## Background
A broadcast integrator is equipping one athletics stadium. It needs a rail camera: a dolly on a straight track that follows sprinters and carries a stabilised three-axis camera head. The track is laid for each event and removed afterwards. The integrator supplies the control cabinet, with 400 V three-phase power at one end of the track.

## Goals
- Carry 6 kg of camera equipment.
- Run at 13.9 m/s and stop within 15 m, also after a mains failure. An overrun at full speed must stay on the track.
- Pan endlessly at 200 degrees/s. Roll 35 degrees each way and tilt from 45 up to 60 down, both at 60 degrees/s.
- Keep the picture steady while running.
- Work for 4 hours on a charge, with no cable between dolly and ground.

## Constraints
- Volume: 12 systems a year.
- The base set has at least 4.5 m of track. The same sections must extend to a 110 m straight.
- A section is at most 2 m long and 20 kg. The track lies within a strip 700 mm wide, on ground uneven by 15 mm either way.
- Everything that travels weighs at most 60 kg.
- With the lens level, its axis lies 750 to 950 mm above the ground. The panning head stays within a radius of 500 mm.
- The camera is 86 mm wide, 130 high and 210 long, or 520 with lens and hood. Its lens axis is 62 mm above its base, which has two 3/8-16 threads 70 mm apart. It has a B4 lens mount, 75 ohm BNC video and a four-pin 12 V XLR supply.
- Use is outdoors, including rain.
- The maker is a special-machine builder with machining, sheet-metal, welding, printing and electronics shops. Its suppliers offer castings, forgings, mouldings, composites, extrusions, gears and coatings.

**Design reasoning**

## What full speed asks
My first tally of the travelling mass is 45 kg. Balance weights, cast shells and the pan reducer bring it to about 53 kg, which I use for loads. At 13.9 m/s that holds 0.5 × 53 × 13.9² = 5.1 kJ, or 5.8 kJ at the 60 kg limit. Speed, stopping and a steady picture therefore settle most of the layout.

## Hauling from the ground
A motor on the dolly would need 350 N × 13.9 m/s = 4.9 kW from its own battery. Resting wheels would grip with only 60 × 9.81 × 0.5 = 294 N. I haul the dolly with an 8 mm rope instead, so the motor stays on the ground.

A bought 5.5 kW servo turns a sheave of 100 mm working radius through a 2:1 toothed belt. Its 17.5 N m gives 17.5 × 2 / 0.1 = 350 N, and its 43.5 N m peak gives 870 N. Full speed is 2,655 rpm at the motor.

Two die springs tension the rope: 38 N/mm × 42 mm = 1.6 kN each, so 1.6 kN in each strand. At peak haul the sheave must hold 1.6 kN against 0.73 kN, a ratio of 2.2. With friction of 0.1 over 234 degrees of wrap, a plain groove holds only 1.5. A 30-degree vee holds about 4.8, but only 2.2 if rain halves the friction, so wet grip has to be measured and peak haul set to suit. The return pulley slides 250 mm to take up stretch.

## Stopping four ways
The servo stops 53 kg in 5.1 kJ / 870 N = 5.9 m. If the mains fail, a spring-applied 60 N m brake on the sheave shaft gives 600 N and 8.5 m. The inertia of winch and rope adds to both, and brake delay to the second.

Two hydraulic buffers at each end take 4 kJ apiece. I estimate 6.5 kJ for a full-speed overrun, including the winch. The 250 mm stroke still means about 50 g, so the buffers are a last resort that the camera may not survive. The head would tear off and fly on, at 19.3 × 490 × 0.5 = 4,700 N m. An arrester at each end must therefore slow the dolly as gently as peak haul, over 13.9² / (2 × 16.4) = 5.9 m, which costs usable run and moves the track sensors, now 15 m before the buffers, as far inward. The short base track has no room for that, so there the integrator's cabinet must keep a safe speed limit of 2 m/s: the buffers then stop the dolly at about 50 × (2 / 13.9)² = 1 g, against 1.7 g at peak haul.

## Holding the dolly on its rails
On rails 340 mm apart, a loose 53 kg dolly would tip at 53 × 9.81 × 0.17 / 0.62 = 143 N of sideways push at head height. Each of the four bogies therefore wraps its rail with six rollers, at three angles and two stations. Eccentric axles set the squeeze of the polyurethane tyres.

The rails are 40 × 3 mm stainless tube on posts every 535 mm. Not every sleeper has feet, so a rail spans up to 1,205 mm between them. A quarter of the dolly's weight bends that span by about 0.4 mm. The rail ends are ground out true to the outside and joined by close-fitting spigots, and turnbuckles draw the sections together. Sleepers are slotted aluminium profile, three in four of them on screw feet.

## A screwed chassis
A welded frame would need machining after welding to bring its axles true. I use laser-cut 6061 plates instead: 6 mm sides and 12 mm bulkheads, thick enough for threads in their edges. The rope ends in wedge sockets on the end bulkheads, where it can be shortened.

## Keeping track noise out of the head
Four wire rope elements carry the head. At peak haul its 19.3 kg tips them with 19.3 × 16.4 × 0.5 = 158 N m. If only the front and rear elements carried this, 112 mm apart, each would see 1.4 kN against a 1.5 kN shock rating. At rated haul the same sum gives 570 N, above the 500 N static rating. The side elements share the load, and I estimate that this brings it down to about 500 N. Stiffer elements would pass more vibration, so the cabinet must hold lasting haul to 300 N, which makes it 500 × 300 / 350 = 429 N, or 476 N with the head's weight. The sharing itself has to be worked out before release. Four bushed posts catch the head within about 2 degrees.

## Geared pan, direct roll and tilt
The arm stands behind the pan axis, so the lens can look down past the hub. That leaves 1.4 kg m of unbalance, which asks 9 N m at rated haul and 23 N m at peak. The roll motor peaks at 6.7 N m, so a direct pan drive would need over three times that. A smaller motor with a 50:1 strain wave reducer gives 0.104 × 4 × 50 × 0.7 = 14.5 N m continuously and 28 N m at peak. The reducer is rated for 25 N m, under a tenth above the 23 asked, which leave out turning the head. I still have to add that torque and compare the sum with the reducer's peak rating. Its crossed roller bearing is rated for 187 N m, against about 140 N m with the head's mass taken at axis height.

Roll and tilt are balanced, so they need no gears and have no backlash. About 12 kg lying 5 mm off the roll axis asks 12 × 0.005 × 19 = 1.1 N m, and the motor gives 2.4. The tilt motor gives 1.4 N m, with 4 at peak.

The yoke overhangs two angular contact bearings. Back to back, their lines of force meet the shaft about 40 mm apart. A moment of 68 N m loads each with 1.7 kN, against 11 kN static.

The camera plate, column and trunnion slide to balance other lenses. Rubber bumpers stop roll and tilt one degree past their ranges.

## Hollow shells for twelve sets
Six shells form the hub, arm, yoke, pods and drop arm. Carbon would be lighter, but each shell would need its own mould and metal inserts at every bearing seat and screw. Investment castings in A356 include the bosses, and only seats and joints are milled. Walls are 2.5 mm, and 4 mm in the arm. Hub and arm, and yoke and pods, join by bonded laps 25 mm long.

Covers that carry no load are printed in PA12, since this volume doesn't repay moulds. The head drives' housings and shafts are turned from 7075. Reducer, motors, bearings, brake, buffers, radios and battery are bought.

## Power and signals
I estimate a draw of 150 W, so four hours take 600 of the battery's 720 Wh. Video and control go by radio. A slip ring in the neck passes supply, CAN and video. One four-wire bus runs on through the hollow roll and tilt shafts, and the camera's own leads loop from the pan hub to the cradle.

## Building and servicing
Track sections come first. Bogies get their rollers, the chassis is built around the axles, and the dolly slides on from an open rail end before the rollers are set. Neutral silicone closes the seam and screws in the battery case's floor before the cradle goes in, and the seams round each end as that is screwed on. Each head drive is built and tested on the bench, then shells and looms follow. Camera balancing comes before the stations are bolted on and the rope is reeved.

A roller axle draws out sideways. The battery lifts out under its lid, and the fuses lie under a deck hatch. The brake cheek comes off an anchored winch for a belt change.

## Check against the brief
- **Payload, 6 kg:** to be tested. The camera, lens and accessories I set the head for weigh 3.8 kg. Another 2.2 kg leave drives and bearings within their ratings, but bring the isolator's front and rear elements to about 1.5 kN at peak haul, their whole shock rating. At rated haul they would see 500 × 21.5 / 19.3 × 53 / 55 = 537 N, above their static rating, so the cabinet must then hold lasting haul to 280 N, which makes it 537 × 280 / 350 = 430 N, or 483 N with the head's weight, and peaks to the brake's 600 N. This slows the starts and makes the servo's stop as long as the brake's.
- **Speed, 13.9 m/s:** the motor reaches it at 2,655 of its 3,000 rpm. The drag of tyres, rope and air has to be worked out against 280 N of haul; to be tested on a long track, as the base set allows only 3.5 m of travel, at 2 m/s.
- **Stop within 15 m:** to be tested. The 8.5 m, or 9.7 m at 60 kg, leaves out brake delay and the inertia of winch and rope, which I must add before the test.
- **Overrun:** missed until arresters are worked out and tested. The buffers take 8 kJ against 6.5, but their 26 kN would put about 900 MPa on the two M5 turnbuckles of a joint, so the stations must be anchored to the ground.
- **Head ranges:** met with this camera where it balances. With the camera slid 30 mm back, the leads behind it reach the yoke's hub, so there they need angled plugs, still to be chosen, and are to be tested. Head speeds: to be tested under load.
- **Steady picture:** to be tested. I estimate the arm's first resonance at 21 Hz, without bearings and isolator. The pattern of feet repeats every 1.74 m, 8 times a second at full speed, and its third harmonic crosses that resonance near 12 m/s. The whole head on its isolator has to be calculated, and the arm stiffened or the feet respaced if it still resonates within the speed range.
- **Four hours, no trailing cable:** no cable, met; duration to be tested.
- **Base track:** met, 5.22 m. The 110 m extension is to be tested for rope stretch, estimated at 390 mm against about 490 mm of take-up.
- **Section:** length met, 1.78 m with spigots; about 14 kg, to be weighed.
- **Strip, 700 mm:** met for the track, where feet span 586 mm and the floor cable lies up to 315 mm from the centreline. Beyond its end, the winch's servo reaches 355 mm on the cable's side. With 293 mm to the feet on the other side, that makes 355 + 293 = 648 mm: met too, if the track is laid (355 − 293) / 2 = 31 mm off the strip's middle, away from the servo.
- **Uneven ground:** met for the track, which its feet can raise by 19 mm or lower by 31. The stations have no feet and need packing. If one stands on ground 15 mm high, feet on the lowest ground need 30 mm of lift, so the foot studs must be at least 11 mm longer.
- **Travelling mass:** about 53 kg, or 55 with the full 6 kg of equipment, to be weighed.
- **Lens height:** met, 849 mm as set and 790 to 880 at the ends of foot and balance travel.
- **Swept radius:** met, about 435 mm with the camera fully forward.
- **Camera interfaces:** met, with two 3/8-16 screws 70 mm apart, a 75 ohm BNC lead and 12 V on a four-pin XLR; the B4 lens fits the camera directly.
- **Rain:** to be tested. Most joints have gaskets, lips or narrow gaps. The battery case's upright seams are only lapped, so sealant closes them, to keep water from the lithium cells. The winch brake stands uncovered, and wet linings hold less: it needs a hood, which isn't in the model yet. I claim no IP rating.

## Next
The model that follows has no arresters yet, which holds up its release. I have to work out what grips the dolly with an even 6.5 kJ / 5.9 m = 1.1 kN, wet or dry, how it is reset, and how it packs into sections of at most 20 kg. I also have to ask the integrator whether the cabinet can hold these speed and haul limits, and where the stations may be anchored.

design.py (build123d, millimetres) builds the pieces and their assembly, and ends with product, the parts list, where each made piece names the folder of its shop programs. Its other words: bodies: what moves as one, the first standing still; joins: how the copies of a body hold; joints: a tree, each at 0 in the pose drawn; stops: copies that meet at the end of a range; couples: gears, screws, belts and cables; springs: their two ends; cables: drawn only; order: each copy with the way it comes from, and how far; show: about six seconds of the product at work; yearly: how many are made in a year; spec: the ratings, loads, sizes and flows of such a product; drives: what moves each axis; tools: tool points with their payload; harnesses: wires and cables with their ends, holds and runs, cut to length. Part 1 of 5:

FILE: design.py
"""Rope-hauled rail camera: track, winch, dolly, wire rope isolator and a head with a geared pan and direct-drive roll and tilt."""

import math
from contextlib import contextmanager
from dataclasses import dataclass
from functools import cache

from build123d import *


# Track. X runs along it; the origin lies on the floor under the pan axis.
RAIL_D, RAIL_WALL, GAUGE, RAIL_Z = 40, 3, 340, 142
SECTION_L, SECTIONS, FIRST_JOINT = 1740, 3, -425  # a sprint straight takes 60 or more of these sections
SLEEPER_L, SLEEPER_W, SLEEPER_H, SLEEPER_R, SLEEPER_TOP, SLEEPER_PITCH = 556, 40, 16, 3, 81, 535
SLOT_W, SLOT_LIP, SLOT_DEEP, SLOT_ROOM = 8.2, 4.5, 12.2, 15  # profile slot 8
POST_NECK, POST_FOOT, POST_SCREW_Y, POST_SEAT, RAIL_SCREW_SEAT = 14, 42, 28, 5, 16
FOOT_Y, FOOT_D, FOOT_HEX_Z, FOOT_STUD, FOOT_PLATE_T, WING_SPAN = 263, 60, 24, 90, 10, 39
PIN_Y, PIN_D, PIN_COLLAR = 236, 8, 3
GUIDE_H, GUIDE_YS, GUIDE_SCREW_Y, SADDLE_H, SADDLE_FLOOR, SADDLE_W = 18, (-22, 40), 30, 11, 4, 34
RAIL_SEAT, RAIL_SEAT_L, SPIGOT_L, SPIGOT_PLAY = 35, 42, 40, 0.05  # both rail ends are ground out true to the outside
MARKER_Y, MARKER_W, MARKER_EARS, MARKERS = -60, 40, 56, {(0, 2): 180, (SECTIONS - 1, 1): 0}  # track sensors by section and sleeper; on a sprint straight they lie 15 m before the buffers
TRACK_START = FIRST_JOINT - SECTION_L
TRACK_END = TRACK_START + SECTIONS * SECTION_L
SLEEPER_XS = [(k - 1.5) * SLEEPER_PITCH for k in range(4)]
JOINT_SPAN = SECTION_L - 3 * SLEEPER_PITCH
RAIL_BORE = RAIL_D - 2 * RAIL_WALL

# Winch and return station. Their x runs outward from the rail ends
ROPE_D, ROPE_Z, RETURN_Z = 8, 150, 92
SHEAVE_R, IDLER_R, RIM_RISE, IDLER_HUB = 100, 60, 6, 27
SNUB_X, SHEAVE_X, RETURN_X, TAKE_UP = 90, 275, 250, (215, 465)  # the return pulley slides between these, which takes in 490 of rope
SHEAVE_GROOVE, IDLER_GROOVE = (15, ROPE_D / 2, 2.5), (22, 4.2, 4.2)  # lean of the flanks, their distance from the rope's middle, root radius
SHEAVE_Z, GUIDE_FLOOR = RETURN_Z + SHEAVE_R, RETURN_Z - ROPE_D / 2 - SLEEPER_TOP - 0.5
BELT_PITCH, BELT_L, BELT_W, MOTOR_TEETH, SHEAVE_TEETH, BELT_SLACK, BELT_TAKE_UP = 8, 800, 30, 30, 60, 22, 5
BELT_FREE = BELT_L - BELT_PITCH * (MOTOR_TEETH + SHEAVE_TEETH) / 2
MOTOR_X = SHEAVE_X + (BELT_FREE + math.sqrt(BELT_FREE**2 - 2 * (BELT_PITCH * (SHEAVE_TEETH - MOTOR_TEETH) / math.pi) ** 2)) / 4
BASE_T, END_T, STATION_W, STATION_TOP, GUARD_T = 10, 12, 400, 310, 4
CHEEK_IN, CHEEK_T, WINCH_L, RETURN_L = 50, 20, 600, 540
CHEEK_Y, CHEEK_OUT = CHEEK_IN + CHEEK_T / 2, CHEEK_IN + CHEEK_T
CHEEK_SCREW_ZS, CHEEK_INSET, BASE_SCREW_YS = (50, 270), 45, (150, 25)
AXLE_D, AXLE_SEAT, AXLE_PILOT, GROOVE_DEEP, SNUB_AT, STAY_AT = 20, 20.02, 5, 10, (SNUB_X, ROPE_Z + IDLER_R), (400, 45)  # two piloted axles keep the winch's cheeks in line
SERVO_W, SERVO_PILOT, SERVO_PCD, SERVO_FLANGE, SERVO_SHAFT = 180, 114.3, 200, 18, 35  # 180 servo flange
SHEAVE_BORE, PULLEY_Y, PULLEY_W, HUB_SCREW_Y = 30, 13, 36, -21
SHEAVE_KEYWAY, BRAKE_KEYWAY = (9, 70), (-96, 28)  # middle and length
EARTH_Z = BASE_T + 5.2
FLOOR_CABLE = [(TRACK_END, -215), (1180, -195), (940, -250), (670, -275), (180, -298), (-480, -302), (-1130, -312), (TRACK_START, -305), (TRACK_START - WINCH_L - 60, -215)]
BUFFER_Y, BUFFER_Z, BUFFER_L, BUFFER_STROKE, BUFFER_D, BUFFER_ROD, BUFFER_TAIL, BUFFER_EARS, BUFFER_FLANGE = 100, 189, 415, 250, 45, 20, 180, 60, 10
SENSOR_Y, SENSOR_Z, STOP_X, EARTH_AT, BOX_AT, BOX_PORTS, BOX_SCREWS = 95, 236, 480, (480, -160), (400, 135), (-25, 0, 25), 90
JACK_Y, JACK_Z, JACK_L = 35, RETURN_Z + IDLER_R, 540
SNUB_PLAY, TAKE_UP_PLAY, GROOVE_PLAY = 0.05, 0.4, 0.8  # a side: from a fixed and a sliding sleeve to the cheek, and from the sliding axle to its groove's floor
SPRING_D, SPRING_FITTED, SPRING_SEAT, SPRING_GIVE = 32, 110, 4, (-15, 35)  # 152 free, at 38 N/mm: each holds 1.6 kN
SPRING_X = RETURN_L + END_T + SPRING_SEAT
SPRING_BAR_X = SPRING_X + SPRING_FITTED + SPRING_SEAT

# Dolly
AXLE_XS, SHAFT_D, SHAFT_L, SHAFT_Z = (-345, 480), 31.75, 416, 222  # 1 1/4 inch bar
BOGIE_L, BOGIE_D, BOGIE_BORE, BOGIE_SLOT, BOGIE_SEAT = 166, 92, 66, 44, 44
LUG_W, LUG_L, LUG_R, LUG_FILLET, WINDOW_L, WINDOW_W = 35, 62, 57, 3, 56, 20.1
ROLLER_D, ROLLER_W, ROLLER_HUB, ROLLER_X, ROLLER_ANGLES = 50, 18, 32, 45, (0, 120, 240)
ROLLER_R = (RAIL_D + ROLLER_D) / 2 - 0.5  # the tyres are squeezed on the rail
ROLLER_THROW, ROLLER_HEAD, ROLLER_JOURNAL, ROLLER_TIP, ROLLER_SLOT = 0.8, 11, 7.97, 6, 1.5  # the eccentric axles set that squeeze
KINGPIN_D, KINGPIN_SEAT = 14, 12  # the seat lies so far under the cross shaft's axis
KINGPIN_ROOT, KINGPIN_GROOVE, KEEPER_L, KEEPER_POINT = 8.5, 4.4, 16, 3  # a dog point is run in to the groove's root and eased a quarter turn
BEAM_W, BEAM_WALL, BEAM_R, BEAM_L, TIE_Y = 40, 4, 9, 234, 90
BLOCK_T, BLOCK_L, BLOCK_H = 25, 230, 75
CHASSIS_W, CHASSIS_LOW, CHASSIS_TOP, SIDE_T, FLOOR_T = 250, 128, 242, 6, 3
SIDE_START, SIDE_STEP, NOSE_LOW = -253, 383, 178
BULKHEAD_T, BULKHEAD_XS, SIDE_SCREW_ZS, DECK_SCREW_Y = 12, (-225, -79, 79, 225, 377), (141, 220), 100
INNER_Y = CHASSIS_W / 2 - SIDE_T
TAIL_X, TAIL_SCREW_ZS = AXLE_XS[1] - (BEAM_W + BULKHEAD_T) / 2, (190, 230)
STAY_L, STAY_W, STAY_SCREW_X = BULKHEAD_XS[0] - AXLE_XS[0] - (BEAM_W + BULKHEAD_T) / 2, 30, -264
DECK_START, DECK_SEAM, DECK_END, DECK_T = -313, 216, 337, 6
DECK_Z = CHASSIS_TOP + DECK_T
ANCHOR_ZS = (160, 147)
SHELF_Z, SHELF_T, SHELF_SCREW_XS = 180, 10, (240, 309)
SHELF_X = sum(SHELF_SCREW_XS) / 2
POWER_SIZE, POWER_HOLES = (76, 120), (66, 110)
BOARD_T, SPACER_H = 1.6, 3
FOAM_T, GASKET_T = 3, 2  # closed-cell foam seals, free and squeezed

# Battery and radio pack
TRAY_T, CASE_X, CASE_W, CASE_L, CASE_H, CASE_T, CASE_END_T, BAR_W = 4, 470, 146, 240, 140, 2, 4, 12
TRAY_Z = CHASSIS_TOP + TRAY_T
BAR_X, BAR_ZS, BAR_SCREW_Y = CASE_W / 2 - 11, (CASE_T + BAR_W / 2, CASE_H - BAR_W / 2), 70
CASE_SEAM = 1  # the two bent sides end so far from the middle
FRAME_SCREWS = [(side * x, CASE_H / 2 + up * z) for x, z in ((22, CASE_H / 2 - 8), (CASE_W / 2 - 7, CASE_H / 2 - 19)) for side in (-1, 1) for up in (-1, 1)]
BATTERY_PLAN, BATTERY_PORT, CRADLE_T = (-42, 50, -72, 80, 6), (30, 120), 12  # it lifts out past the aerial's bracket
SWITCH_X, SWITCH_Z, SWITCH_SCREWS = -38, 45, 44  # the fitting on the case's near end
CHARGE_X, CHARGE_Z = -25, 50  # socket in the far end
RADIO_BACK = CASE_X - CASE_W / 2
SENDER_X, SENDER_YS, SENDER_TOP, SENDER_AERIAL = 351, (-62, 45), 410, (415, 11, 432)
GUARD_X, GUARD_YS, GUARD_TOP = 390, (-5, 45), 432
MODEM_X, MODEM_YS, MODEM_TOP, MODEM_AERIAL = 368, (47, 119), 385, (390, 112, 391)
SENDER_SOCKETS, SOCKET_Z, MODEM_SOCKET = (-30, 15), 272, (382, 64)
STRAP_Z, STRAP_W, STRAP_T, LASHING_XS = 333, 25, 1.5, (316, 402)
GROMMETS, HEAD_SOCKET_AT = ((354, -92), (354, 60), (354, 86)), (280, 92, DECK_Z)

# Isolator and neck
ISO_W, ISO_T, ISO_H, ISO_BAR_Y, ISO_HOLES, ISO_CORNER = 152, 6, 44, 56, 50, 68  # bars with M6 holes at 50 centres
SNUBBER_AT, SNUBBER_D, SNUBBER_HOLE, SNUBBER_PAD, SNUBBER_GAP, SNUBBER_WASHER, SNUBBER_POCKET = 37.5, 20, 16, 1.5, 1, 3.5, 8  # four stops end the head's rocking at 2 degrees
SNUBBER_TOP = 2 * ISO_T + ISO_H + SNUBBER_PAD + SNUBBER_GAP
ADAPTER_W, ADAPTER_T, ADAPTER_CORNER = 124, 10, 54
MOUNT_W, MOUNT_T, MOUNT_CORNER, RING_T, NECK_D = 64, 10, 26, 12, 72
ADAPTER_Z = DECK_Z + 2 * ISO_T + ISO_H
MOUNT_Z = ADAPTER_Z + ADAPTER_T
NECK_Z = MOUNT_Z + MOUNT_T + RING_T

# Head. Its y runs along the level lens.
PAN_ANGLE, TILT_ANGLE, AXES_Z = 3, -9, 780
PAN_FACE, ROLL_FACE, TILT_FACE = 383, -282, -114  # where each drive's housing begins
WALL, GLUE, SEAT_PLAY, SEAT_STOCK = 2.5, 0.1, 0.03, 1
LAP_L, PRINT_L = 25, 12  # a bonded lap; what a core stands out of its casting
BRIDGE_H, BRIDGE_R = 4, 24  # tie bridges, so far off the roll and tilt axes
BARREL_R, COLLAR_D, COLLAR_H, SHELL_SEAT = 68, 120, 12, 3.5
FLANGE_Z, PLATE_T = -9, 3
DRAW, PRELOAD = 0.15, 0.02  # a shaft ends so far short of its hub; the inner spacer is so much shorter than the housing's lip
ROLL_RANGE, TILT_RANGE = (-35, 35), (-60, 45)  # from level
BUMPER_R, BUMPER_LEAD, STOP_LUG_W, STOP_LUG_RS = 53, 16, 14, (38, 57)  # a lug meets a rubber bumper one degree past each end of these
SLIP_Z, SLIP_L, SLIP_SPIGOT, SLIP_SCREW_Z, LEAD_TUBE_D, LEAD_TUBE_WALL = 3, 50, 10, 28, 13, 1  # the slip ring lies in the neck
DRIVER_D, DRIVER_BORE, DRIVER_PCD, CODE_BORE, CODE_D, READER_X = 70, 16, 62, 43, 51, 23.5

# Strain wave reducer, hollow unit 20, whose crossed roller bearing carries the head (187 N m)
GEAR_RATIO = 50
GEAR_OD, GEAR_FT, GEAR_PCD, GEAR_N, GEAR_HOLE = 95, 8, 84, 12, 3.5  # flange and its screws
GEAR_BODY, GEAR_DEPTH, GEAR_OUTZ = 74, 25.5, 19  # body, its length behind the flange's seat, and the output face before that
GEAR_L, GEAR_BORE, GEAR_SHAFT = 51.5, 21, 26  # hollow input shaft
GEAR_OUTD, GEAR_OPCD, GEAR_ON, GEAR_OM = 62, 46, 8, 4  # output face and its threads
GEAR_IND, GEAR_IPCD, GEAR_IN, GEAR_IM = 34, 27.5, 6, 3  # input end and its threads
GEAR_Z = 9  # the output face stands on the neck, so far inside the pan housing
GEAR_SEAT, GEAR_INPUT = GEAR_Z + GEAR_OUTZ, GEAR_Z - 1 + GEAR_L
NECK_H, NECK_SCREW_SEAT, CUP_FLANGE, PAN_HUB_WEB = PAN_FACE + GEAR_Z - NECK_Z, 11, 2.5, 6


@dataclass(frozen=True)
class GearedDrive:
    """The pan motor, on the reducer's input. Its z runs up from the housing's lower face"""

    motor: float  # stator's diameter, stack and bore, rotor's bore
    stack: float
    air: float
    rotor: float
    collar: float  # where the shell's seat begins
    screws: tuple  # angles of the shell's radial screws

    seat, turns, lead, plate_pcd, plate = GEAR_INPUT, 5, 46, 110, 117
    end = property(lambda d: d.collar + COLLAR_H)


@dataclass(frozen=True)
class Drive:
    """A direct drive. Its z runs from the housing's face at the output flange toward the driver board"""

    bore: float  # of the two bearings
    outer: float
    width: float
    span: float  # between them
    motor: float  # stator's diameter, stack and bore, rotor's bore
    stack: float
    air: float
    rotor: float
    hollow: float  # cable way through the shaft
    flange: float
    pcd: float
    bolts: int
    collar: float  # where the shell's seat begins
    screws: tuple  # angles of the shell's radial screws
    sweep: tuple  # angles between which the stop lug moves

    turns = 5.5  # end windings
    floor = property(lambda d: 1 + 2 * d.width + d.span)
    seat = property(lambda d: d.floor + 7)
    end = property(lambda d: d.seat + d.stack + 7)
    tip = property(lambda d: d.end - 6)
    barrel = property(lambda d: d.motor + 14)
    hub_pcd = property(lambda d: (d.bore + d.hollow) / 2)
    plate_pcd = property(lambda d: d.motor + 7)
    plate = property(lambda d: d.barrel + 2)
    lead = property(lambda d: d.motor / 2 - 4)
    bumpers = property(lambda d: [radial(angle + side * BUMPER_LEAD) * BUMPER_R + Z * d.collar for angle, side in zip(d.sweep, SIDES)])


PAN = GearedDrive(70, 10, 51, 40, 64, (30, 150, 210, 270, 330))
ROLL = Drive(40, 62, 12, 4, 85, 23, 63, 51, 22, 68, 56, 6, 24, (25, 45, 135, 155, 205, 240, 300, 335), (270 - ROLL_RANGE[1], 270 - ROLL_RANGE[0]))
TILT = Drive(25, 37, 7, 4, 85, 13, 63, 51, 11, 52, 40, 4, 14, (30, 90, 150, 210, 330), (180 - TILT_RANGE[1], 180 - TILT_RANGE[0]))

# Pan arm
HUB_W, HUB_FRONT, HUB_TOP, ELBOW_Y, ELBOW_W = 100, 42, 514, -160, 68
SKIRT_Z = PAN_FACE + PAN.collar
ELBOW_SIDE = [(ELBOW_Y + 12, 450, 0), (ELBOW_Y + 12, HUB_TOP, 0), (-180, HUB_TOP + 2, 60), (-290, 572, 300), (-384, 638, 8), (-394, 624, 8), (-284, 538, 24), (-284, 438, 10), (-205, 436, 60), (-172, 450, 20)]  # y, z, radius
ELBOW_FADE = [(35, -286), (25, -352), (9, -384), (9, -400), (35, -400)]  # x, y of what is pared off, so that the flanks run out into the strut
POD_W, POD_LOW, POD_TOP, POD_Y, POD_SEAM, POD_MOUTH = 62, 451, 511, -319, -349, -290
POD_END, POD_END_SIZE, POD_END_LEAN, POD_SCREW = (0, -377, 481), (48, 56), 15, (-338, 481)
HANDLE = [(-321, POD_TOP - 3), (-321, 560), (-385, 622)]
# z; y of the inner face, of the flat side's two edges and of the back; half widths inside, at the side and at the back
ARM_ROWS = [
    (500, -168, -190, -258, -272, 17, 28, 19),
    (535, -192, -220, -266, -280, 17, 28, 19),
    (570, -232, -262, -304, -319, 17, 28, 19),
    (605, -273, -302, -348, -363, 17, 28, 18),
    (640, -309, -334, -377, -392, 17, 29, 17),
    (675, -321, -343, -388, -401, 17, 30, 17),
    (710, -322, -343, -397, -408, 18, 30, 18),
    (745, -319, -337, -405, -414, 19, 30, 19),
    (780, -315, -330, -411, -419, 20, 30, 19),
    (815, -311, -324, -416, -424, 21, 30, 19),
    (850, -307, -319, -421, -429, 22, 30, 19),
    (885, -303, -315, -426, -434, 22, 30, 19),
]
ARM_CROWN = [(-290, 840), (-370, 854), (-445, 848)]  # y, z of an arc
ROLL_BARREL = [(BARREL_R, 300), (BARREL_R, 320), (64, 340), (31, 398)]  # radius, distance behind the pan axis
BACK_SEAM = [(-382, 682), (-412, 846)]  # y, z of the back cover's parting
BACK_SCREW_ZS = (696, 834)
ARM_WALL, BACK_WINDOW, POD_WINDOW = 4, (-18, 18, 742, 790, 12), (-19, 19, 456, 480, 8)  # the arm is a closed box, but for these ways to its plugs
LID_SCREWS, LID_T, LID_PLAN, HUB_MOUTH = [(x, y) for x in (-36, 36) for y in (24, -32, -88)], 3, (-42, 42, -95, 35, 8), (-30, 30, -86, 28, 8)
CONTROL_SIZE, CONTROL_HOLES, CONTROL_Z = (40, 52), [(-15, -21), (15, -21), (0, 21)], 500
PANEL_AT, VIDEO_AT, OUTLET_AT = (-HUB_W / 2, 4, 488), (-HUB_W / 2, -68, 494), (-28, HUB_FRONT, 494)

# Yoke, about the point where the three axes meet
YOKE_PATH = [(40, -274), (95, -253), (129, -203), (142, -125), (145, -42)]
YOKE_W, YOKE_H, YOKE_R, YOKE_SEAM, YOKE_LAP_X, YOKE_LAP = 48, 42, 13, -70, 144.5, (39, 34)
YOKE_HUB = [(44, 253), (58, 262), (66, 284), (67, 298)]
CAP_PCD = 78
POD_IN, POD_OUT, FAR_POD_OUT, POD_R, POD_H, POD_LID_T = 118, 205, 174, 64, 78, 6
IDLER_X, IDLER_D, IDLER_L, IDLER_SCREWS, IDLER_BEARING = 128, 68, 42, (30, 150, 210, 330), (17, 40, 16)

# Cradle and payload, about the same point
DROP_IN, DROP_OUT, DROP_LID_T = -87, -116, 3
DROP_SIDE = [(-50, 46, 42), (50, 46, 42), (48, -154, 26), (-36, -154, 10)]
DROP_SCREWS = [(0, 38), (-34, -50), (40, -50), (0, -108)]
GYRO_Z, GYRO_SIZE, GYRO_HOLES = -72, (44, 46), [(-17, -18), (17, -18), (17, 18), (-17, 18)]
BAR_Z, BAR_SIZE, BAR_WALL, BAR_START, BAR_END = -134, (35, 30), 3, -111, 76
COLUMN_D, COLUMN_Y, COLUMN_LOW, COLUMN_PCD, COLUMN_FLANGE, STOP_RING_Z = 30, 38, -183, 42, 6, -89
CLAMP_W, CLAMP_FRONT, CLAMP_ZS, CLAMP_SCREW_X = 54, 68, (-150, -110), 21
PLATFORM_W, PLATFORM_YS, PLATFORM_LOW, PLATFORM_TOP = 88, (-85, 66), -30, -9
DOVETAIL_W, DOVETAIL_Z, DOVETAIL_ANGLE, LOCK_YS, LOCK_Z = 40, -18, 60, (-15, 30), -14
CAMERA_PLATE_T, CAMERA_SCREW_YS, CAMERA_SCREW_SEAT = 8, (-70, 0), 7.5  # 3/8-16 camera screws, which stand 5.5 out as ISO 1222 asks
PLATE_YS, LEAD_IN, LEAD_IN_L, CAMERA_THREAD = (-108, 48), 2, 16, 7  # the dovetail's mouth and the plate's tail are tapered
DOVETAIL_TAIL = -96  # the dovetail ends short of the plate, which slides on over the lens interface
CATCH_AT, CATCH_RING, PLATE_SLIDE = (12.5, -12), 3.5, 30  # the safety catch's pin lets the plate slide so far each way
ROD_D, ROD_X, ROD_Z, ROD_IN, ROD_L = 15, 30, -19.5, 25, 130  # 15 mm rods at 60 centres
WEIGHT_D, WEIGHT_L, WEIGHT_Z, HANGER_Y, HANGER_T = 56, 104, -84, -42, 12
TRUNNION_T, TRUNNION_FOOT, TRUNNION_TOP, BALANCE_SLIDE = 15, 8, 35, 20  # the platform slides so far up or down to balance the payload
BALANCE_SET = 7  # it is raised so far for this camera, which brings the cradle's centre of mass onto the axes
TRUNNION_SLOTS = ((13.3, 6), (9.5, TRUNNION_T))  # width and depth, for a hexagon head and its shank
CAMERA_W, CAMERA_H, CAMERA_YS, LENS_Z, HOOD_Y = 86, 130, (-148, 62), 62, 318
RECEIVER_W, RECEIVER_YS, RECEIVER_TOP, WHIP_AT = 60, (-85, 40), 161, (-18, 35)
N_THREAD, TNC_THREAD, SMA_THREAD = (15.875, 1.058), (11.11, 0.907), (6.35, 0.706)  # 5/8-24, 7/16-28 and 1/4-36 aerial sockets
MOUNT_D = 42

# Spring-applied brake, 60 N m
BRAKE_OD = 165  # coil body's diameter
BRAKE_L = 77.3  # length from the mounting face
BRAKE_PCD = 145  # circle of the three mounting screws
BRAKE_HOLE = 8.4  # hole for a mounting screw
BRAKE_SLEEVE = 13  # diameter of the spacer sleeves round the screws
BRAKE_FLANGE = 11  # thickness of the steel flange on z = 0; 0 if the disc rubs on the machine's own face
BRAKE_DISC = 11  # friction disc's thickness
BRAKE_PLATE = 10  # armature plate's thickness
BRAKE_GAP = 0.3  # air gap when braked
BRAKE_BORE = 25  # hub's bore, H7
BRAKE_KEY = 8  # keyway's width
BRAKE_KH = 3.3  # keyway's depth in the hub
BRAKE_HUB = 48  # hub's outer diameter
BRAKE_HL = 30  # hub's length
BRAKE_WIRE = 2  # lead's outer diameter

# Emergency stop station
STOP_A = 68  # box, square
STOP_H = 53  # box height, without the button
STOP_BASE_H = 27  # height of the grey base
STOP_WALL = 2.5  # wall thickness
STOP_FIX_X = 40  # fixing holes apart, across
STOP_FIX_Y = 54  # fixing holes apart, top to bottom
STOP_FIX = 4.5  # fixing hole
STOP_ENTRY = 20.4  # cable entry hole, top and bottom
STOP_COLLAR = 29.5  # collar diameter
STOP_COLLAR_H = 11  # collar height
STOP_HEAD = 40  # mushroom head diameter
STOP_HEAD_H = 19  # head height
STOP_RISE = 39  # head's top above the lid
STOP_TRAVEL = 5  # travel to the latch

# Wedge socket for 8 mm rope
WEDGE_M, WEDGE_ROD, WEDGE_L = 12, 22, 110  # thread, its length, and the body's

# Index plunger, the camera plate's safety catch
CATCH_D, CATCH_PITCH, CATCH_THREAD = 8, 1, 15
CATCH_PIN, CATCH_TRAVEL = 4, 4
CATCH_AF, CATCH_HEX, CATCH_KNOB, CATCH_KNOB_H = 10, 5, 18, 17

# Blind rivet nut
RIVET_D = 6  # thread
RIVET_BODY = 8.9  # body diameter
RIVET_HEAD = 9.9  # head diameter
RIVET_HT = 0.6  # head thickness
RIVET_L = 14.5  # whole length before setting
RIVET_TL = 6.5  # threaded length, at the far end
RIVET_NECK = 7.2  # bore of the thin-walled neck

# Fasteners: pitch, clearance hole, cap head, button head, key. Every thread in metal that is not set by hand takes medium threadlocker.
THREADS = {3: (0.5, 3.4, 5.5, 5.7, 2.5), 4: (0.7, 4.5, 7, 7.6, 3), 5: (0.8, 5.5, 8.5, 9.5, 4), 6: (1, 6.6, 10, 10.5, 5), 8: (1.25, 9, 13, 14, 6), 10: (1.5, 11, 16, 17.5, 8), 12: (1.75, 13.5, 18, 21, 10)}
PILOT = 2.3  # for 2.9 tapping screws
WASHER_T, NUT_H = 1.6, 6.8  # M8
PRESS = 0.01  # a side, on the seats of ball bearings; half of it on journals and in the rollers
SHEAVE_SEAT, END_PLAY = 52.03, 0.3  # 6205, whose outer rings slide into the cheeks
EDGE_BREAK = 0.3  # on the cut edges of pieces too long to tumble; they are drawn square

X, Y, Z = Vector(1, 0, 0), Vector(0, 1, 0), Vector(0, 0, 1)
ORIGIN, SIDES, CUT = [(0, 0, 0)], (-1, 1), Mode.SUBTRACT
HOLES, PROFILES = [], []  # the holes and turned sections of the pieces built so far, for the machine programs


# ---------------------------------------------------------------- Features


def facing(at, along):
    return Location(Plane(Vector(at), z_dir=along))


def radial(angle):
    return Vector(math.cos(math.radians(angle)), math.sin(math.radians(angle)), 0)


def circle_of(pcd, count, z=0, start=45):
    return [tuple(radial(start + 360 * k / count) * (pcd / 2) + Z * z) for k in range(count)]


def corners(x, y, z=0):
    return [(i * x, j * y, z) for i in SIDES for j in SIDES]


def outline(points, r=0):
    """A polygon through (u, v) or (u, v, corner radius)."""
    with BuildSketch() as sketch:
        with BuildLine():
            Polyline(*[p[:2] for p in points], close=True)
        make_face()
        for p in points:
            if radius := p[2] if len(p) > 2 else r:
                fillet(sketch.vertices().sort_by_distance((p[0], p[1], 0))[0], radius)
    return sketch.sketch


def oblong(u0, u1, v0, v1, r=0):
    return outline([(u0, v0), (u1, v0), (u1, v1), (u0, v1)], r)


def slot(u, v, length, width, angle=0):
    with BuildSketch() as sketch:
        with Locations((u, v)):
            SlotOverall(length, width, rotation=angle)
    return sketch.sketch


def prism(sketch, axis, lo, hi, mode=Mode.ADD):
    """Extrudes a sketch drawn in y-z, x-z or x-y along the third axis."""
    plane, way = {"x": (Plane.YZ.offset(lo), X), "y": (Plane.XZ.offset(-lo), Y), "z": (Plane.XY.offset(lo), Z)}[axis]
    extrude(plane * sketch, amount=hi - lo, dir=way, mode=mode)


def block(x0, x1, y0, y1, z0, z1, r=0, mode=Mode.ADD):
    prism(oblong(x0, x1, y0, y1, r), "z", z0, z1, mode)


def cushion(sketch, axis, lo, hi, r, ends=(0, -1)):
    """A prism whose end faces have rounded edges."""
    with BuildPart() as body:
        prism(sketch, axis, lo, hi)
        faces = body.faces().sort_by({"x": Axis.X, "y": Axis.Y, "z": Axis.Z}[axis])
        fillet([edge for end in ends for edge in faces[end].edges()], r)
    return body.part


def rod(points, along, d, length, mode=Mode.ADD):
    with Locations(*[facing(p, along) for p in points]):
        Cylinder(d / 2, length, align=(Align.CENTER, Align.CENTER, Align.MIN), mode=mode)


def hexagon(across):
    return outline([p[:2] for p in circle_of(across / math.cos(math.pi / 6), 6, start=0)])


def turned(points, lead=0.5, mode=Mode.ADD, plane=Plane.XY):
    """Revolves (radius, z) or (radius, z, corner radius), listed anticlockwise; square outside corners get a lead-in chamfer."""
    section = []
    for before, here, after in zip(points[-1:] + points, points, points[1:] + points):
        a, b = Vector(*here[:2]) - Vector(*before[:2]), Vector(*after[:2]) - Vector(*here[:2])
        if lead and here[0] and len(here) == 2 and min(a.length, b.length) > 2.8 * lead and a.normalized().cross(b.normalized()).Z > 0.99:
            section += [tuple(Vector(*here) + step.normalized() * lead)[:2] for step in (-a, b)]
        else:
            section.append(here)
    PROFILES.append(outline(section))
    revolve(plane.location * (Plane.XZ * PROFILES[-1]), Axis(plane.origin, plane.z_dir), mode=mode)


def ring(bore, d, z0, z1, lead=0.5):
    turned([(bore / 2, z0), (d / 2, z0), (d / 2, z1), (bore / 2, z1)], lead)


def drilled(points, along, d, depth, **how):
    HOLES.extend(dict(at=Vector(p), along=along, d=d, depth=depth, **how) for p in points)
    rod(points, along, d, depth, CUT)


def tapped(points, along, m, depth, blind=True):
    """A thread so deep; a blind one is drilled three pitches deeper."""
    pitch = THREADS[m][0]
    drilled(points, along, m, depth, pitch=pitch, blind=blind)
    if blind:
        rod(points, along, m - pitch, depth + 3 * pitch, CUT)


def cleared(points, along, m, depth):
    drilled(points, along, THREADS[m][1], depth)


def counterbored(points, along, m, depth, seat):
    drilled(points, along, THREADS[m][2] + 1, seat, flat=True, blind=True)
    cleared(points, along, m, depth)


def countersunk(points, along, m, depth):
    head, hole = 2.24 * m, THREADS[m][1]
    drilled(points, along, hole, depth, sink=head)
    with Locations(*[facing(p, along) for p in points]):
        Cone(head / 2, hole / 2, (head - hole) / 2, align=(Align.CENTER, Align.CENTER, Align.MIN), mode=CUT)


# ---------------------------------------------------------------- Standard parts


def screw(m, length, head, top, key):
    with BuildPart() as part:
        turned([(0, -length), (0.4 * m, -length), (m / 2, 0.1 * m - length), *head, (0, top)], 0)
        prism(hexagon(key), "z", top - 0.4 * m, top, CUT)
    return part.part


@cache
def make_cap_screw(m, length):
    r = THREADS[m][2] / 2
    return screw(m, length, [(m / 2, 0), (r, 0), (r, 0.9 * m), (r - 0.1 * m, m)], m, THREADS[m][4])


@cache
def make_button_screw(m, length):
    r = THREADS[m][3] / 2
    return screw(m, length, [(m / 2, 0), (r, 0), (r, 0.1 * m), (0.78 * r, 0.38 * m), (0.42 * m, 0.55 * m)], 0.55 * m, 0.62 * m)


@cache
def make_countersunk_screw(m, length):
    return screw(m, length, [(m / 2, -0.62 * m), (1.12 * m, 0)], 0, 0.62 * m)


@cache
def make_set_screw(m, length):
    return screw(m, length, [(m / 2, 0)], 0, m / 2)


@cache
def make_hexagon_screw(m, length):
    with BuildPart() as part:
        ring(0, m, -length, 1, 0.8)
        prism(hexagon(THREADS[m][2]), "z", 0, 0.66 * m)
    return part.part


@cache
def make_tapping_screw():
    return screw(2.9, 9.5, [(1.45, 0), (2.8, 0), (2.8, 1.3), (1.8, 2.2)], 2.2, 2)


@cache
def make_camera_screw():
    return screw(9.525, 16, [(9.525 / 2, 0), (8, 0), (8, 5)], 5, 5)


@cache
def make_thumb_screw():
    """Its brass tip is a cone that lies along the dovetail's flank."""
    with BuildPart() as part:
        turned([(0, -30), (2.5, 2.5 / math.tan(math.radians(DOVETAIL_ANGLE)) - 30), (2.5, 0), (8, 0), (8, 7), (0, 7)])
        rod(circle_of(16.6, 16, 0), Z, 1.6, 7, CUT)
    return part.part


def make_catch_body():
    with BuildPart() as part:
        ring(0, CATCH_D, -CATCH_THREAD, 1, 0.6)
        prism(hexagon(CATCH_AF), "z", 0, CATCH_HEX)
        rod([(0, 0, -CATCH_THREAD)], Z, CATCH_PIN + 0.06, CATCH_THREAD + CATCH_HEX, CUT)
    return part.part


def make_catch_plunger():
    tip, low, r = -CATCH_THREAD - CATCH_TRAVEL, CATCH_HEX + 0.3, CATCH_KNOB / 2
    with BuildPart() as part:
        turned([(0, tip), (CATCH_PIN / 2, tip), (CATCH_PIN / 2, low), (0.6 * r, low), (0.6 * r, low + 6, 5), (r, low + 10, 2), (r, low + CATCH_KNOB_H, 5), (0, low + CATCH_KNOB_H)], 0.3)
    return part.part


def plain_ring(bore, d, height, lead=0):
    with BuildPart() as part:
        ring(bore, d, 0, height, lead)
    return part.part


@cache
def make_washer(bore, d, thickness):
    return plain_ring(bore, d, thickness)


@cache
def make_foot_washer():
    return plain_ring(10.5, 30, 2.5)


@cache
def make_shaft_washer():
    return plain_ring(6.4, 18, WASHER_T)


@cache
def make_board_spacer():
    return plain_ring(3.2, 6, SPACER_H)


@cache
def make_bar_sleeve():
    return plain_ring(5.3, 8, BAR_SIZE[0] - BAR_WALL)


@cache
def make_inner_ring(bore, outer, width):
    return plain_ring(bore, bore + 0.32 * (outer - bore), width)


@cache
def make_outer_ring(bore, outer, width):
    return plain_ring(bore + 0.32 * (outer - bore) + 0.5, outer, width, 0.3)


@cache
def make_keeper_screw():
    with BuildPart() as part:
        turned([(0, -KEEPER_L), (2, -KEEPER_L), (2, KEEPER_POINT - KEEPER_L), (3, KEEPER_POINT + 1 - KEEPER_L), (3, 0), (0, 0)], 0.2)
        prism(hexagon(3), "z", -3.5, 0, CUT)
    return part.part


@cache
def make_slot_nut():
    with BuildPart() as part:
        half = [(4.35, -6.4), (6.75, -4), (6.75, 0), (3.9, 0), (3.9, 1.2)]
        prism(outline(half + [(-u, v) for u, v in reversed(half)]), "y", -11, 11)
        rod([(0, 0, 2)], -Z, 6, 9, CUT)
    return part.part


@cache
def make_nut(m, height):
    with BuildPart() as part:
        prism(hexagon(THREADS[m][2]), "z", 0, height)
        rod(ORIGIN, Z, m, height, CUT)
    return part.part


@cache
def make_wing_nut():
    tip = WING_SPAN / 2
    with BuildPart() as part:
        turned([(0, 0), (9, 0), (7.5, 11), (0, 11)], 0)
        for side in SIDES:
            prism(outline([(side * 6.5, 2), (side * tip, 10, 4), (side * tip, 21, 4), (side * 10.5, 21, 3), (side * 6.5, 10)]), "y", -2, 2)
        rod(ORIGIN, Z, 10, 21, CUT)
    return part.part


@cache
def make_foot_stud():
    with BuildPart() as part:
        turned([(0, 8), (4, 8), (4, FOOT_HEX_Z), (5, FOOT_HEX_Z), (5, FOOT_HEX_Z + FOOT_STUD, 3), (0, FOOT_HEX_Z + FOOT_STUD)], 0.9)
        prism(hexagon(13), "z", FOOT_HEX_Z - 6, FOOT_HEX_Z)
    return part.part


@cache
def make_foot_pad():
    with BuildPart() as part:
        turned([(0, 0), (FOOT_D / 2, 0), (FOOT_D / 2, 4, 2), (19, 14, 16), (8, 17.5), (4, 17.5), (4, 8), (0, 8)], 0)
    return part.part


@cache
def make_turnbuckle():
    with BuildPart() as part:
        prism(slot(0, 0, 66, 17), "z", -1.5, 6.5)
        prism(slot(0, 0, 48, 9), "z", -1.5, 6.5, CUT)
        for side in SIDES:
            rod([(side * 12, 0, 2.5)], X * side, 4.6, JOINT_SPAN / 2 - 17)
            prism(Pos(0, 2.5) * hexagon(8), "x", *sorted((side * 33, side * 37)))  # lock nut
            rod([(side * (JOINT_SPAN / 2 - 0.1), 0, 0)], Z, 17, 5)
            rod([(side * (JOINT_SPAN / 2 - 0.1), 0, 0)], Z, PIN_D + 0.2, 5, CUT)
    return part.part


@cache
def make_wedge_socket():  # drawn with its wedge home
    """The rope is drawn through to any length round the wedge, and comes free when that is knocked back."""
    with BuildPart() as part:
        ring(0, WEDGE_M, -WEDGE_ROD, 2, 1)
        prism(hexagon(19), "z", 0, 8)
        add(cushion(outline([(-10, 8), (10, 8), (26, 36, 14), (16, WEDGE_L), (-8, WEDGE_L), (-20, 36, 14)]), "y", -8, 8, 2))
        prism(slot(4, 0, 2 * ROPE_D + 1, ROPE_D + 1), "z", WEDGE_L - 8, WEDGE_L, CUT)
        prism(oblong(-8, 12, 20, 34, 4), "y", -8, 8, CUT)
    return part.part


@cache
def make_rivet_nut():  # drawn before its neck is folded
    with BuildPart() as nut:
        Cylinder(RIVET_HEAD / 2, RIVET_HT, align=(Align.CENTER, Align.CENTER, Align.MIN))
        Cylinder(RIVET_BODY / 2, RIVET_L - RIVET_HT, align=(Align.CENTER, Align.CENTER, Align.MAX))
        chamfer(nut.faces().sort_by(Axis.Z)[0].edges(), 0.4)
        with Locations((0, 0, (RIVET_HT - RIVET_L) / 2 - 0.3)):
            with PolarLocations(RIVET_BODY / 2, 24):  # straight knurl
                Box(0.3, 0.06 * RIVET_BODY, RIVET_L - RIVET_HT - 0.6, mode=Mode.SUBTRACT)
        Cylinder(RIVET_D / 2, 3 * RIVET_L, mode=Mode.SUBTRACT)
        with Locations((0, 0, RIVET_HT - RIVET_L + RIVET_TL)):  # the neck that folds
            Cylinder(RIVET_NECK / 2, RIVET_L, align=(Align.CENTER, Align.CENTER, Align.MIN), mode=Mode.SUBTRACT)
    return nut.part


@cache
def make_grommet(cable):
    """Its membrane closes on the cable."""
    with BuildPart() as part:
        turned([(6.5, -3), (8.5, -3), (10, 0), (9, 0), (9, TRAY_T), (11.5, TRAY_T), (11.5, TRAY_T + 2), (cable / 2, TRAY_T + 2), (cable / 2, TRAY_T + 1), (6.5, TRAY_T + 1)])
    return part.part


# ---------------------------------------------------------------- Track


@cache
def make_rail():
    with BuildPart() as part:
        rod([(-SECTION_L / 2, 0, 0)], X, RAIL_D, SECTION_L)
        rod([(-SECTION_L / 2, 0, 0)], X, RAIL_BORE, SECTION_L, CUT)
        for side in SIDES:
            rod([(side * SECTION_L / 2, 0, 0)], X * -side, RAIL_SEAT, RAIL_SEAT_L, CUT)
        drilled([(x, 0, -RAIL_D / 2) for x in SLEEPER_XS], Z, 9.1, RAIL_WALL + 1)  # for rivet nuts
    return part.part


@cache
def make_rail_spigot():
    r = (RAIL_SEAT - SPIGOT_PLAY) / 2
    with BuildPart() as part:
        turned([(11, -SPIGOT_L), (r - 1.5, -SPIGOT_L), (r, 5 - SPIGOT_L), (r, SPIGOT_L - 5), (r - 1.5, SPIGOT_L), (11, SPIGOT_L)])
    return part.part


@cache
def make_rail_plug():
    with BuildPart() as part:
        ring(0, RAIL_SEAT - SPIGOT_PLAY, 0, 30, 1)
        tapped(ORIGIN, Z, 10, 30, blind=False)
    return part.part


def sleeper_section():
    half = [(5, -SLEEPER_H + 1), (6, -SLEEPER_H), (SLEEPER_W / 2, -SLEEPER_H, SLEEPER_R), (SLEEPER_W / 2, 0, SLEEPER_R), (SLOT_W / 2, 0, 0.8), (SLOT_W / 2, -SLOT_LIP), (SLOT_ROOM / 2, -SLOT_LIP, 0.5), (SLOT_ROOM / 2, -SLOT_DEEP, 2)]
    with BuildSketch() as sketch:
        add(outline(half + [(-p[0], *p[1:]) for p in reversed(half)]))
        with Locations(*[(side * 14, -SLEEPER_H / 2) for side in SIDES]):
            RectangleRounded(7, 10, 2, mode=CUT)
    return sketch.sketch


@cache
def make_sleeper():
    with BuildPart() as part:
        prism(sleeper_section(), "y", -SLEEPER_L / 2, SLEEPER_L / 2)
        drilled([(0, side * FOOT_Y, -SLEEPER_H) for side in SIDES], Z, 10.5, SLEEPER_H)
    return part.part


def post_section():
    """A dog-leg, so that both its screws can be reached; its foot points toward the other rail."""
    neck, rise = POST_NECK / 2, RAIL_Z - SLEEPER_TOP
    with BuildSketch() as sketch:
        add(outline([(8, 0), (POST_FOOT, 0), (POST_FOOT, 2), (neck, 22, 7), (neck, rise - 19), (-neck, rise - 19), (-neck, 15, 6)]))
        with Locations((0, rise)):
            Circle(RAIL_D / 2, mode=CUT)
    return sketch.sketch


@cache
def make_post():
    with BuildPart() as part:
        prism(post_section(), "x", -SLEEPER_W / 2, SLEEPER_W / 2)
        counterbored(ORIGIN, Z, 6, RAIL_Z - SLEEPER_TOP - 19, RAIL_SCREW_SEAT)
        drilled([(0, 0, RAIL_Z - SLEEPER_TOP - 19)], -Z, 11, 2, flat=True, blind=True)  # clears the rivet nut's head
        counterbored([(0, POST_SCREW_Y, 14)], -Z, 6, 14, 14 - POST_SEAT)
    return part.part


@cache
def make_foot_plate():
    with BuildPart() as part:
        block(-14, 14, -16, 24, -FOOT_PLATE_T, 0, 8)
        tapped(ORIGIN, -Z, 10, FOOT_PLATE_T, blind=False)
    return part.part


@cache
def make_joint_pin():
    with BuildPart() as part:
        turned([(0, -11), (3, -11), (3, -2), (2.3, -2), (2.3, 0), (7, 0), (7, PIN_COLLAR), (PIN_D / 2, PIN_COLLAR), (PIN_D / 2, 25, 2.5), (0, 25)])
        drilled([(0, -PIN_D / 2, 19)], Y, 3, PIN_D)  # for a tommy bar
    return part.part


@cache
def make_rope_guide():
    with BuildPart() as part:
        block(-15, 15, *GUIDE_YS, 0, GUIDE_H, 3)
        block(-15, 15, -7, 7, GUIDE_FLOOR, GUIDE_H, mode=CUT)
        cleared([(0, GUIDE_SCREW_Y, GUIDE_H)], -Z, 6, GUIDE_H)
    return part.part


@cache
def make_rope_saddle():
    """It roofs the return strand's channel, and carries the hauling strand where that sags on a long track."""
    with BuildPart() as part:
        block(-15, 15, *GUIDE_YS, 0, SADDLE_H, 3)
        block(-15, 15, -SADDLE_W / 2, SADDLE_W / 2, SADDLE_FLOOR, SADDLE_H, mode=CUT)
        cleared([(0, GUIDE_SCREW_Y, SADDLE_H)], -Z, 6, SADDLE_H)
    return part.part


@cache
def make_track_sensor():
    """It looks up at the dolly's floor."""
    half = MARKER_W / 2
    with BuildPart() as part:
        add(cushion(oblong(-half, half, -half, half, 3), "z", 0, MARKER_W, 2, (-1,)))
        prism(slot(0, 0, MARKER_EARS + 14, 14, 90), "z", 0, 6)
        rod([(0, side * MARKER_EARS / 2, 0) for side in SIDES], Z, 6.6, 6, CUT)
        rod([(half, 0, 12)], X, 12, 10)
    return part.part


# ---------------------------------------------------------------- Winch and return station


def cheek_screws(length, z):
    return [(x, side * CHEEK_Y, z) for x in (END_T + CHEEK_INSET, length - CHEEK_INSET) for side in SIDES]


def end_screws(x):
    return [(x, side * CHEEK_Y, z) for side in SIDES for z in CHEEK_SCREW_ZS]


def base_screws(x, y, z):
    return [(x + END_T / 2, side * y, z) for side in SIDES]


def plate_feet(length):
    return base_screws(0, BASE_SCREW_YS[0], 0) + base_screws(length, BASE_SCREW_YS[1], 0)


def cheek_feet(length, z):
    """The brake cheek has none, so that it comes off an anchored winch when the belt is changed."""
    return [p for p in cheek_screws(length, z) if length == RETURN_L or p[1] > 0]


def station_base(length):
    block(-END_T / 2, length + 1.5 * END_T, -STATION_W / 2, STATION_W / 2, 0, BASE_T, 5)
    countersunk(cheek_feet(length, 0), Z, 8, BASE_T)
    countersunk(plate_feet(length), Z, 6, BASE_T)
    drilled([(x, side * (STATION_W / 2 - 30), BASE_T) for x in (60, length - 30) for side in SIDES], -Z, 18, BASE_T)  # ground anchors


def make_winch_base():
    with BuildPart() as part:
        station_base(WINCH_L)
        countersunk([(*EARTH_AT, 0)], Z, 6, BASE_T)  # masked for the earth stud
    return part.part


def box_screws(z):
    return [(BOX_AT[0] + side * BOX_SCREWS / 2, BOX_AT[1], z) for side in SIDES]


def make_return_base():
    with BuildPart() as part:
        station_base(RETURN_L)
        tapped(box_screws(BASE_T), -Z, 4, BASE_T, blind=False)
    return part.part


def buffer_screws(x):
    return [(x, side * BUFFER_Y + ear * BUFFER_EARS / 2, BUFFER_Z) for side in SIDES for ear in SIDES]


def jacks(x):
    return [(x, side * JACK_Y, JACK_Z) for side in SIDES]


@cache
def make_end_plate():
    half = [(STATION_W / 2 - 5, BASE_T), (STATION_W / 2 - 5, 175, 15), (CHEEK_OUT + 10, STATION_TOP, 10)]
    with BuildPart() as part:
        prism(outline(half + [(-p[0], *p[1:]) for p in reversed(half)]), "x", 0, END_T)
        drilled([(0, 0, RETURN_Z)], X, ROPE_D + 3, END_T)
        drilled([(0, 0, ROPE_Z + 1)], X, ROPE_D + 7, END_T)  # the rope slopes as the dolly nears; no finger fits beside it
        cleared([(0, side * GAUGE / 2, RAIL_Z) for side in SIDES], X, 10, END_T)
        cleared(end_screws(0), X, 8, END_T)
        drilled([(0, side * BUFFER_Y, BUFFER_Z) for side in SIDES], X, BUFFER_D + 0.6, END_T)
        tapped(buffer_screws(0), X, 6, END_T, blind=False)
        tapped(base_screws(0, BASE_SCREW_YS[0], BASE_T), Z, 6, 17)
        drilled([(0, SENSOR_Y, SENSOR_Z)], X, 18, END_T, pitch=1)
    return part.part


@cache
def make_tail_plate():
    with BuildPart() as part:
        prism(oblong(-CHEEK_OUT - 6, CHEEK_OUT + 6, BASE_T, STATION_TOP, 4), "x", 0, END_T)
        cleared(end_screws(0) + jacks(0), X, 8, END_T)
        tapped(base_screws(0, BASE_SCREW_YS[1], BASE_T), Z, 6, 17)
    return part.part


def cheek(length, side, *axles):
    """The plate, its edge threads and the seats of its fixed axles."""
    mine = lambda points: [p for p in points if p[1] * side > 0]
    block(END_T, length, side * CHEEK_Y - CHEEK_T / 2, side * CHEEK_Y + CHEEK_T / 2, BASE_T, STATION_TOP)
    tapped(mine(end_screws(END_T)), X, 8, 20)
    tapped(mine(end_screws(length)), -X, 8, 20)
    if feet := mine(cheek_feet(length, BASE_T)):
        tapped(feet, Z, 8, 18)
    tapped(mine(cheek_screws(length, STATION_TOP)), -Z, 5, 11)
    rod([(x, side * CHEEK_IN, z) for x, z in axles], Y * side, AXLE_SEAT, AXLE_PILOT, CUT)
    cleared([(x, side * CHEEK_OUT, z) for x, z in axles], Y * -side, 10, CHEEK_T - AXLE_PILOT)


def about_y(x, y, pcd, count, start):
    return [(x + u, y, SHEAVE_Z + v) for u, v, _ in circle_of(pcd, count, start=start)]


def servo_slots():
    """Middle, length and width. The servo slides in to slip the belt over the pulleys' flanges, and out to tension it."""
    holes = [(MOTOR_X, SHEAVE_Z, SERVO_PILOT + 0.2)] + [(x, z, THREADS[12][1]) for x, _, z in about_y(MOTOR_X, 0, SERVO_PCD, 4, 45)]
    return [(x + (BELT_TAKE_UP - BELT_SLACK) / 2, z, width + BELT_SLACK + BELT_TAKE_UP, width) for x, z, width in holes]


def winch_cheek(side):
    with BuildPart() as part:
        cheek(WINCH_L, side, SNUB_AT, STAY_AT)
        rod([(SHEAVE_X, side * CHEEK_IN, SHEAVE_Z)], Y * side, SHEAVE_SEAT, 15 + END_PLAY * (side < 0), CUT)
        rod([(SHEAVE_X, side * CHEEK_IN, SHEAVE_Z)], Y * side, 44, CHEEK_T, CUT)
        if side > 0:
            for sizes in servo_slots():
                prism(slot(*sizes), "y", CHEEK_IN, CHEEK_OUT, CUT)
        else:
            tapped(about_y(SHEAVE_X, -CHEEK_IN, BRAKE_PCD, 3, 90), -Y, 8, CHEEK_T, blind=False)
    return part.part


def make_motor_cheek():
    return winch_cheek(1)


def make_brake_cheek():
    return winch_cheek(-1)


def take_up_groove():
    return slot(sum(TAKE_UP) / 2, JACK_Z, TAKE_UP[1] - TAKE_UP[0] + AXLE_D + 0.1, AXLE_D + 0.1)

def return_cheek(side):
    with BuildPart() as part:
        cheek(RETURN_L, side, SNUB_AT)
        prism(take_up_groove(), "y", *sorted((side * CHEEK_IN, side * (CHEEK_IN + GROOVE_DEEP))), CUT)
    return part.part


def make_return_cheek():
    return return_cheek(1)


def make_return_near_cheek():
    return return_cheek(-1)


def guard(length):
    block(0, length + END_T, -CHEEK_OUT, CHEEK_OUT, 0, GUARD_T, 3)
    cleared(cheek_screws(length, GUARD_T), -Z, 5, GUARD_T)


def make_winch_guard():
    with BuildPart() as part:
        guard(WINCH_L)
        tapped([(STOP_X + side * STOP_FIX_Y / 2, side * STOP_FIX_X / 2, GUARD_T) for side in SIDES], -Z, 4, GUARD_T, blind=False)
    return part.part


def make_return_guard():
    with BuildPart() as part:
        guard(RETURN_L)
    return part.part


def rope_groove(r, flare, flank, root):
    """The points of a vee for a rope that runs at radius r. The sheave's wedges the rope; an idler's carries it on its root."""
    apex = r - flank / math.sin(math.radians(flare))
    mouth = (r + RIM_RISE - apex) * math.tan(math.radians(flare))
    return [(r + RIM_RISE, -mouth), (apex, 0, root), (r + RIM_RISE, mouth)]


def keyway(bore, width, z0, z1):
    block(0, bore / 2 + 3.3, -width / 2, width / 2, z0, z1, mode=CUT)


def make_sheave():
    rim = SHEAVE_R + RIM_RISE
    with BuildPart() as part:
        turned([(SHEAVE_BORE / 2, -30), (30, -30), (30, -11), (rim, -11), *rope_groove(SHEAVE_R, *SHEAVE_GROOVE), (rim, 11), (30, 11), (30, PULLEY_Y), (SHEAVE_BORE / 2, PULLEY_Y)])
        keyway(SHEAVE_BORE, 8, -30, PULLEY_Y)
        tapped([(0, 30, HUB_SCREW_Y)], -Y, 8, 16, blind=False)
    return part.part


def make_sheave_shaft():
    r, journal, tail = SHEAVE_BORE / 2 - 0.015, 12.5 + PRESS / 2, 12.49
    with BuildPart() as part:
        turned([(0, -114), (tail, -114), (tail, -CHEEK_OUT), (journal, -CHEEK_IN - 15), (journal, -CHEEK_IN), (r, -CHEEK_IN), (r, CHEEK_IN), (journal, CHEEK_IN), (journal, CHEEK_IN + 15), (0, CHEEK_IN + 15)])
        prism(slot(0, *SHEAVE_KEYWAY, 8, 90), "x", SHEAVE_BORE / 2 - 4, 16, CUT)
        prism(slot(0, *BRAKE_KEYWAY, 8, 90), "x", 8.5, 16, CUT)
    return part.part


def parallel_key(length):
    with BuildPart() as part:
        prism(slot(0, 0, length, 8, 90), "x", 0, 7)
    return part.part


def make_sheave_key():
    return parallel_key(SHEAVE_KEYWAY[1])


def make_brake_key():
    return parallel_key(BRAKE_KEYWAY[1])


def tip_radius(teeth):
    return teeth * BELT_PITCH / (2 * math.pi) - 0.69


def pulley(teeth, bore, key):
    r = tip_radius(teeth)
    with BuildPart() as part:
        ring(bore, 2 * r, 0, PULLEY_W, 0)
        rod(circle_of(2 * r - 1.6, teeth, start=0), Z, 5.2, PULLEY_W, CUT)
        for z in (0, PULLEY_W - 2):
            ring(bore, 2 * r + 8, z, z + 2, 0)
        keyway(bore, key, 0, PULLEY_W)
        rod([(0, 0, PULLEY_W / 2)], -X, 8, r + 1, CUT)
    return part.part


def make_sheave_pulley():
    return pulley(SHEAVE_TEETH, SHEAVE_BORE, 8)


def make_motor_pulley():
    return pulley(MOTOR_TEETH, SERVO_SHAFT, 10)


def make_belt():
    span, big, small = MOTOR_X - SHEAVE_X, tip_radius(SHEAVE_TEETH), tip_radius(MOTOR_TEETH)
    u = (big - small) / span
    v = math.sqrt(1 - u * u)
    with BuildPart() as part:
        for grow, mode in ((2.6, Mode.ADD), (0.02, CUT)):
            a, b = big + grow, small + grow
            with BuildSketch():
                with BuildLine():
                    first = ThreePointArc((a * u, a * v), (-a, 0), (a * u, -a * v))
                    second = ThreePointArc((span + b * u, -b * v), (span + b, 0), (span + b * u, b * v))
                    Line(first @ 1, second @ 0)
                    Line(second @ 1, first @ 0)
                make_face()
            extrude(amount=BELT_W, mode=mode)
    return part.part


def make_servo():
    half = SERVO_W / 2
    with BuildPart() as part:
        block(-half, half, -half, half, 0, SERVO_FLANGE, 10)
        prism(outline([p[:2] for p in circle_of(SERVO_W + 8, 8, start=22.5)], 6), "z", SERVO_FLANGE, 240)
        rod([(0, 0, 240)], Z, 120, 45)  # multi-turn encoder
        rod(ORIGIN, -Z, SERVO_PILOT, 3)
        rod([(80, 0, 205)], X, 28, 25)
        rod([(55, 0, 264)], X, 16, 20)
        rod(circle_of(SERVO_PCD, 4), Z, 13.5, SERVO_FLANGE, CUT)
        rod([(0, 0, -3)], Z, SERVO_SHAFT + 0.1, 63, CUT)
    return part.part


def make_servo_shaft():
    with BuildPart() as part:
        ring(0, SERVO_SHAFT, -60, 60)
        prism(slot(0, -38, 36, 10, 90), "x", 10, SERVO_SHAFT / 2 + 3)
    return part.part


def brake_helper(d, low, high):
    """Upright round bars where the three screws pass."""
    with BuildPart() as bars:
        with Locations(*[(BRAKE_PCD / 2 * math.cos(math.radians(a)), BRAKE_PCD / 2 * math.sin(math.radians(a)), (low + high) / 2) for a in (90, 210, 330)]):
            Cylinder(d / 2, high - low)
    return bars.part


def make_brake_body():
    low = BRAKE_FLANGE + BRAKE_DISC + BRAKE_PLATE + BRAKE_GAP
    with BuildPart() as body:
        with Locations((0, 0, (low + BRAKE_L) / 2)):
            Cylinder(BRAKE_OD / 2, BRAKE_L - low)
        chamfer(body.edges().group_by(Axis.Z)[-1], 0.01 * BRAKE_OD)
        with Locations((0, 0, BRAKE_L)):
            Cylinder(BRAKE_PCD * 0.36, 1.6, mode=Mode.SUBTRACT)  # shallow recess on the back
        add(brake_helper(BRAKE_SLEEVE, 0, low + 1))
        if BRAKE_FLANGE:
            with Locations((0, 0, BRAKE_FLANGE / 2)):
                Cylinder(BRAKE_OD / 2, BRAKE_FLANGE)
        with Locations((0, 0, BRAKE_L / 2)):
            Cylinder(BRAKE_HUB / 2 + 0.5, BRAKE_L, mode=Mode.SUBTRACT)
        add(brake_helper(BRAKE_HOLE, 0, BRAKE_L), mode=Mode.SUBTRACT)
        with Locations((0, -BRAKE_OD / 2, low + 0.3 * (BRAKE_L - low))):
            Box(2 * BRAKE_WIRE + 1, 6, BRAKE_WIRE + 1, mode=Mode.SUBTRACT)  # where the leads come out
    return body.part


def make_brake_plate():
    low = BRAKE_FLANGE + BRAKE_DISC
    with BuildPart() as plate:
        with Locations((0, 0, low + BRAKE_PLATE / 2)):
            Cylinder(BRAKE_OD / 2 - 0.5, BRAKE_PLATE)
            Cylinder(BRAKE_HUB / 2 + 0.5, BRAKE_PLATE, mode=Mode.SUBTRACT)
        add(brake_helper(BRAKE_SLEEVE + 0.4, low, low + BRAKE_PLATE), mode=Mode.SUBTRACT)  # it slides on the sleeves
    return plate.part


def make_brake_rotor():
    with BuildPart() as rotor:
        with Locations((0, 0, BRAKE_FLANGE + BRAKE_DISC / 2)):
            Cylinder((BRAKE_PCD - BRAKE_SLEEVE) / 2 - 1, BRAKE_DISC)
        with Locations((0, 0, BRAKE_FLANGE + BRAKE_HL / 2)):
            Cylinder(BRAKE_HUB / 2, BRAKE_HL)
            Cylinder(BRAKE_BORE / 2, BRAKE_HL, mode=Mode.SUBTRACT)
            Box(BRAKE_KEY, BRAKE_BORE / 2 + BRAKE_KH, BRAKE_HL, align=(Align.CENTER, Align.MIN, Align.CENTER), mode=Mode.SUBTRACT)
    return rotor.part


def make_brake_leads():
    low = BRAKE_FLANGE + BRAKE_DISC + BRAKE_PLATE + BRAKE_GAP
    with BuildPart() as leads:  # the first 15 mm of about 300
        with Locations(*[Location((x, -BRAKE_OD / 2 - 6, low + 0.3 * (BRAKE_L - low)), (90, 0, 0)) for x in (-0.55 * BRAKE_WIRE, 0.55 * BRAKE_WIRE)]):
            Cylinder(BRAKE_WIRE / 2, 17.5)
    return leads.part
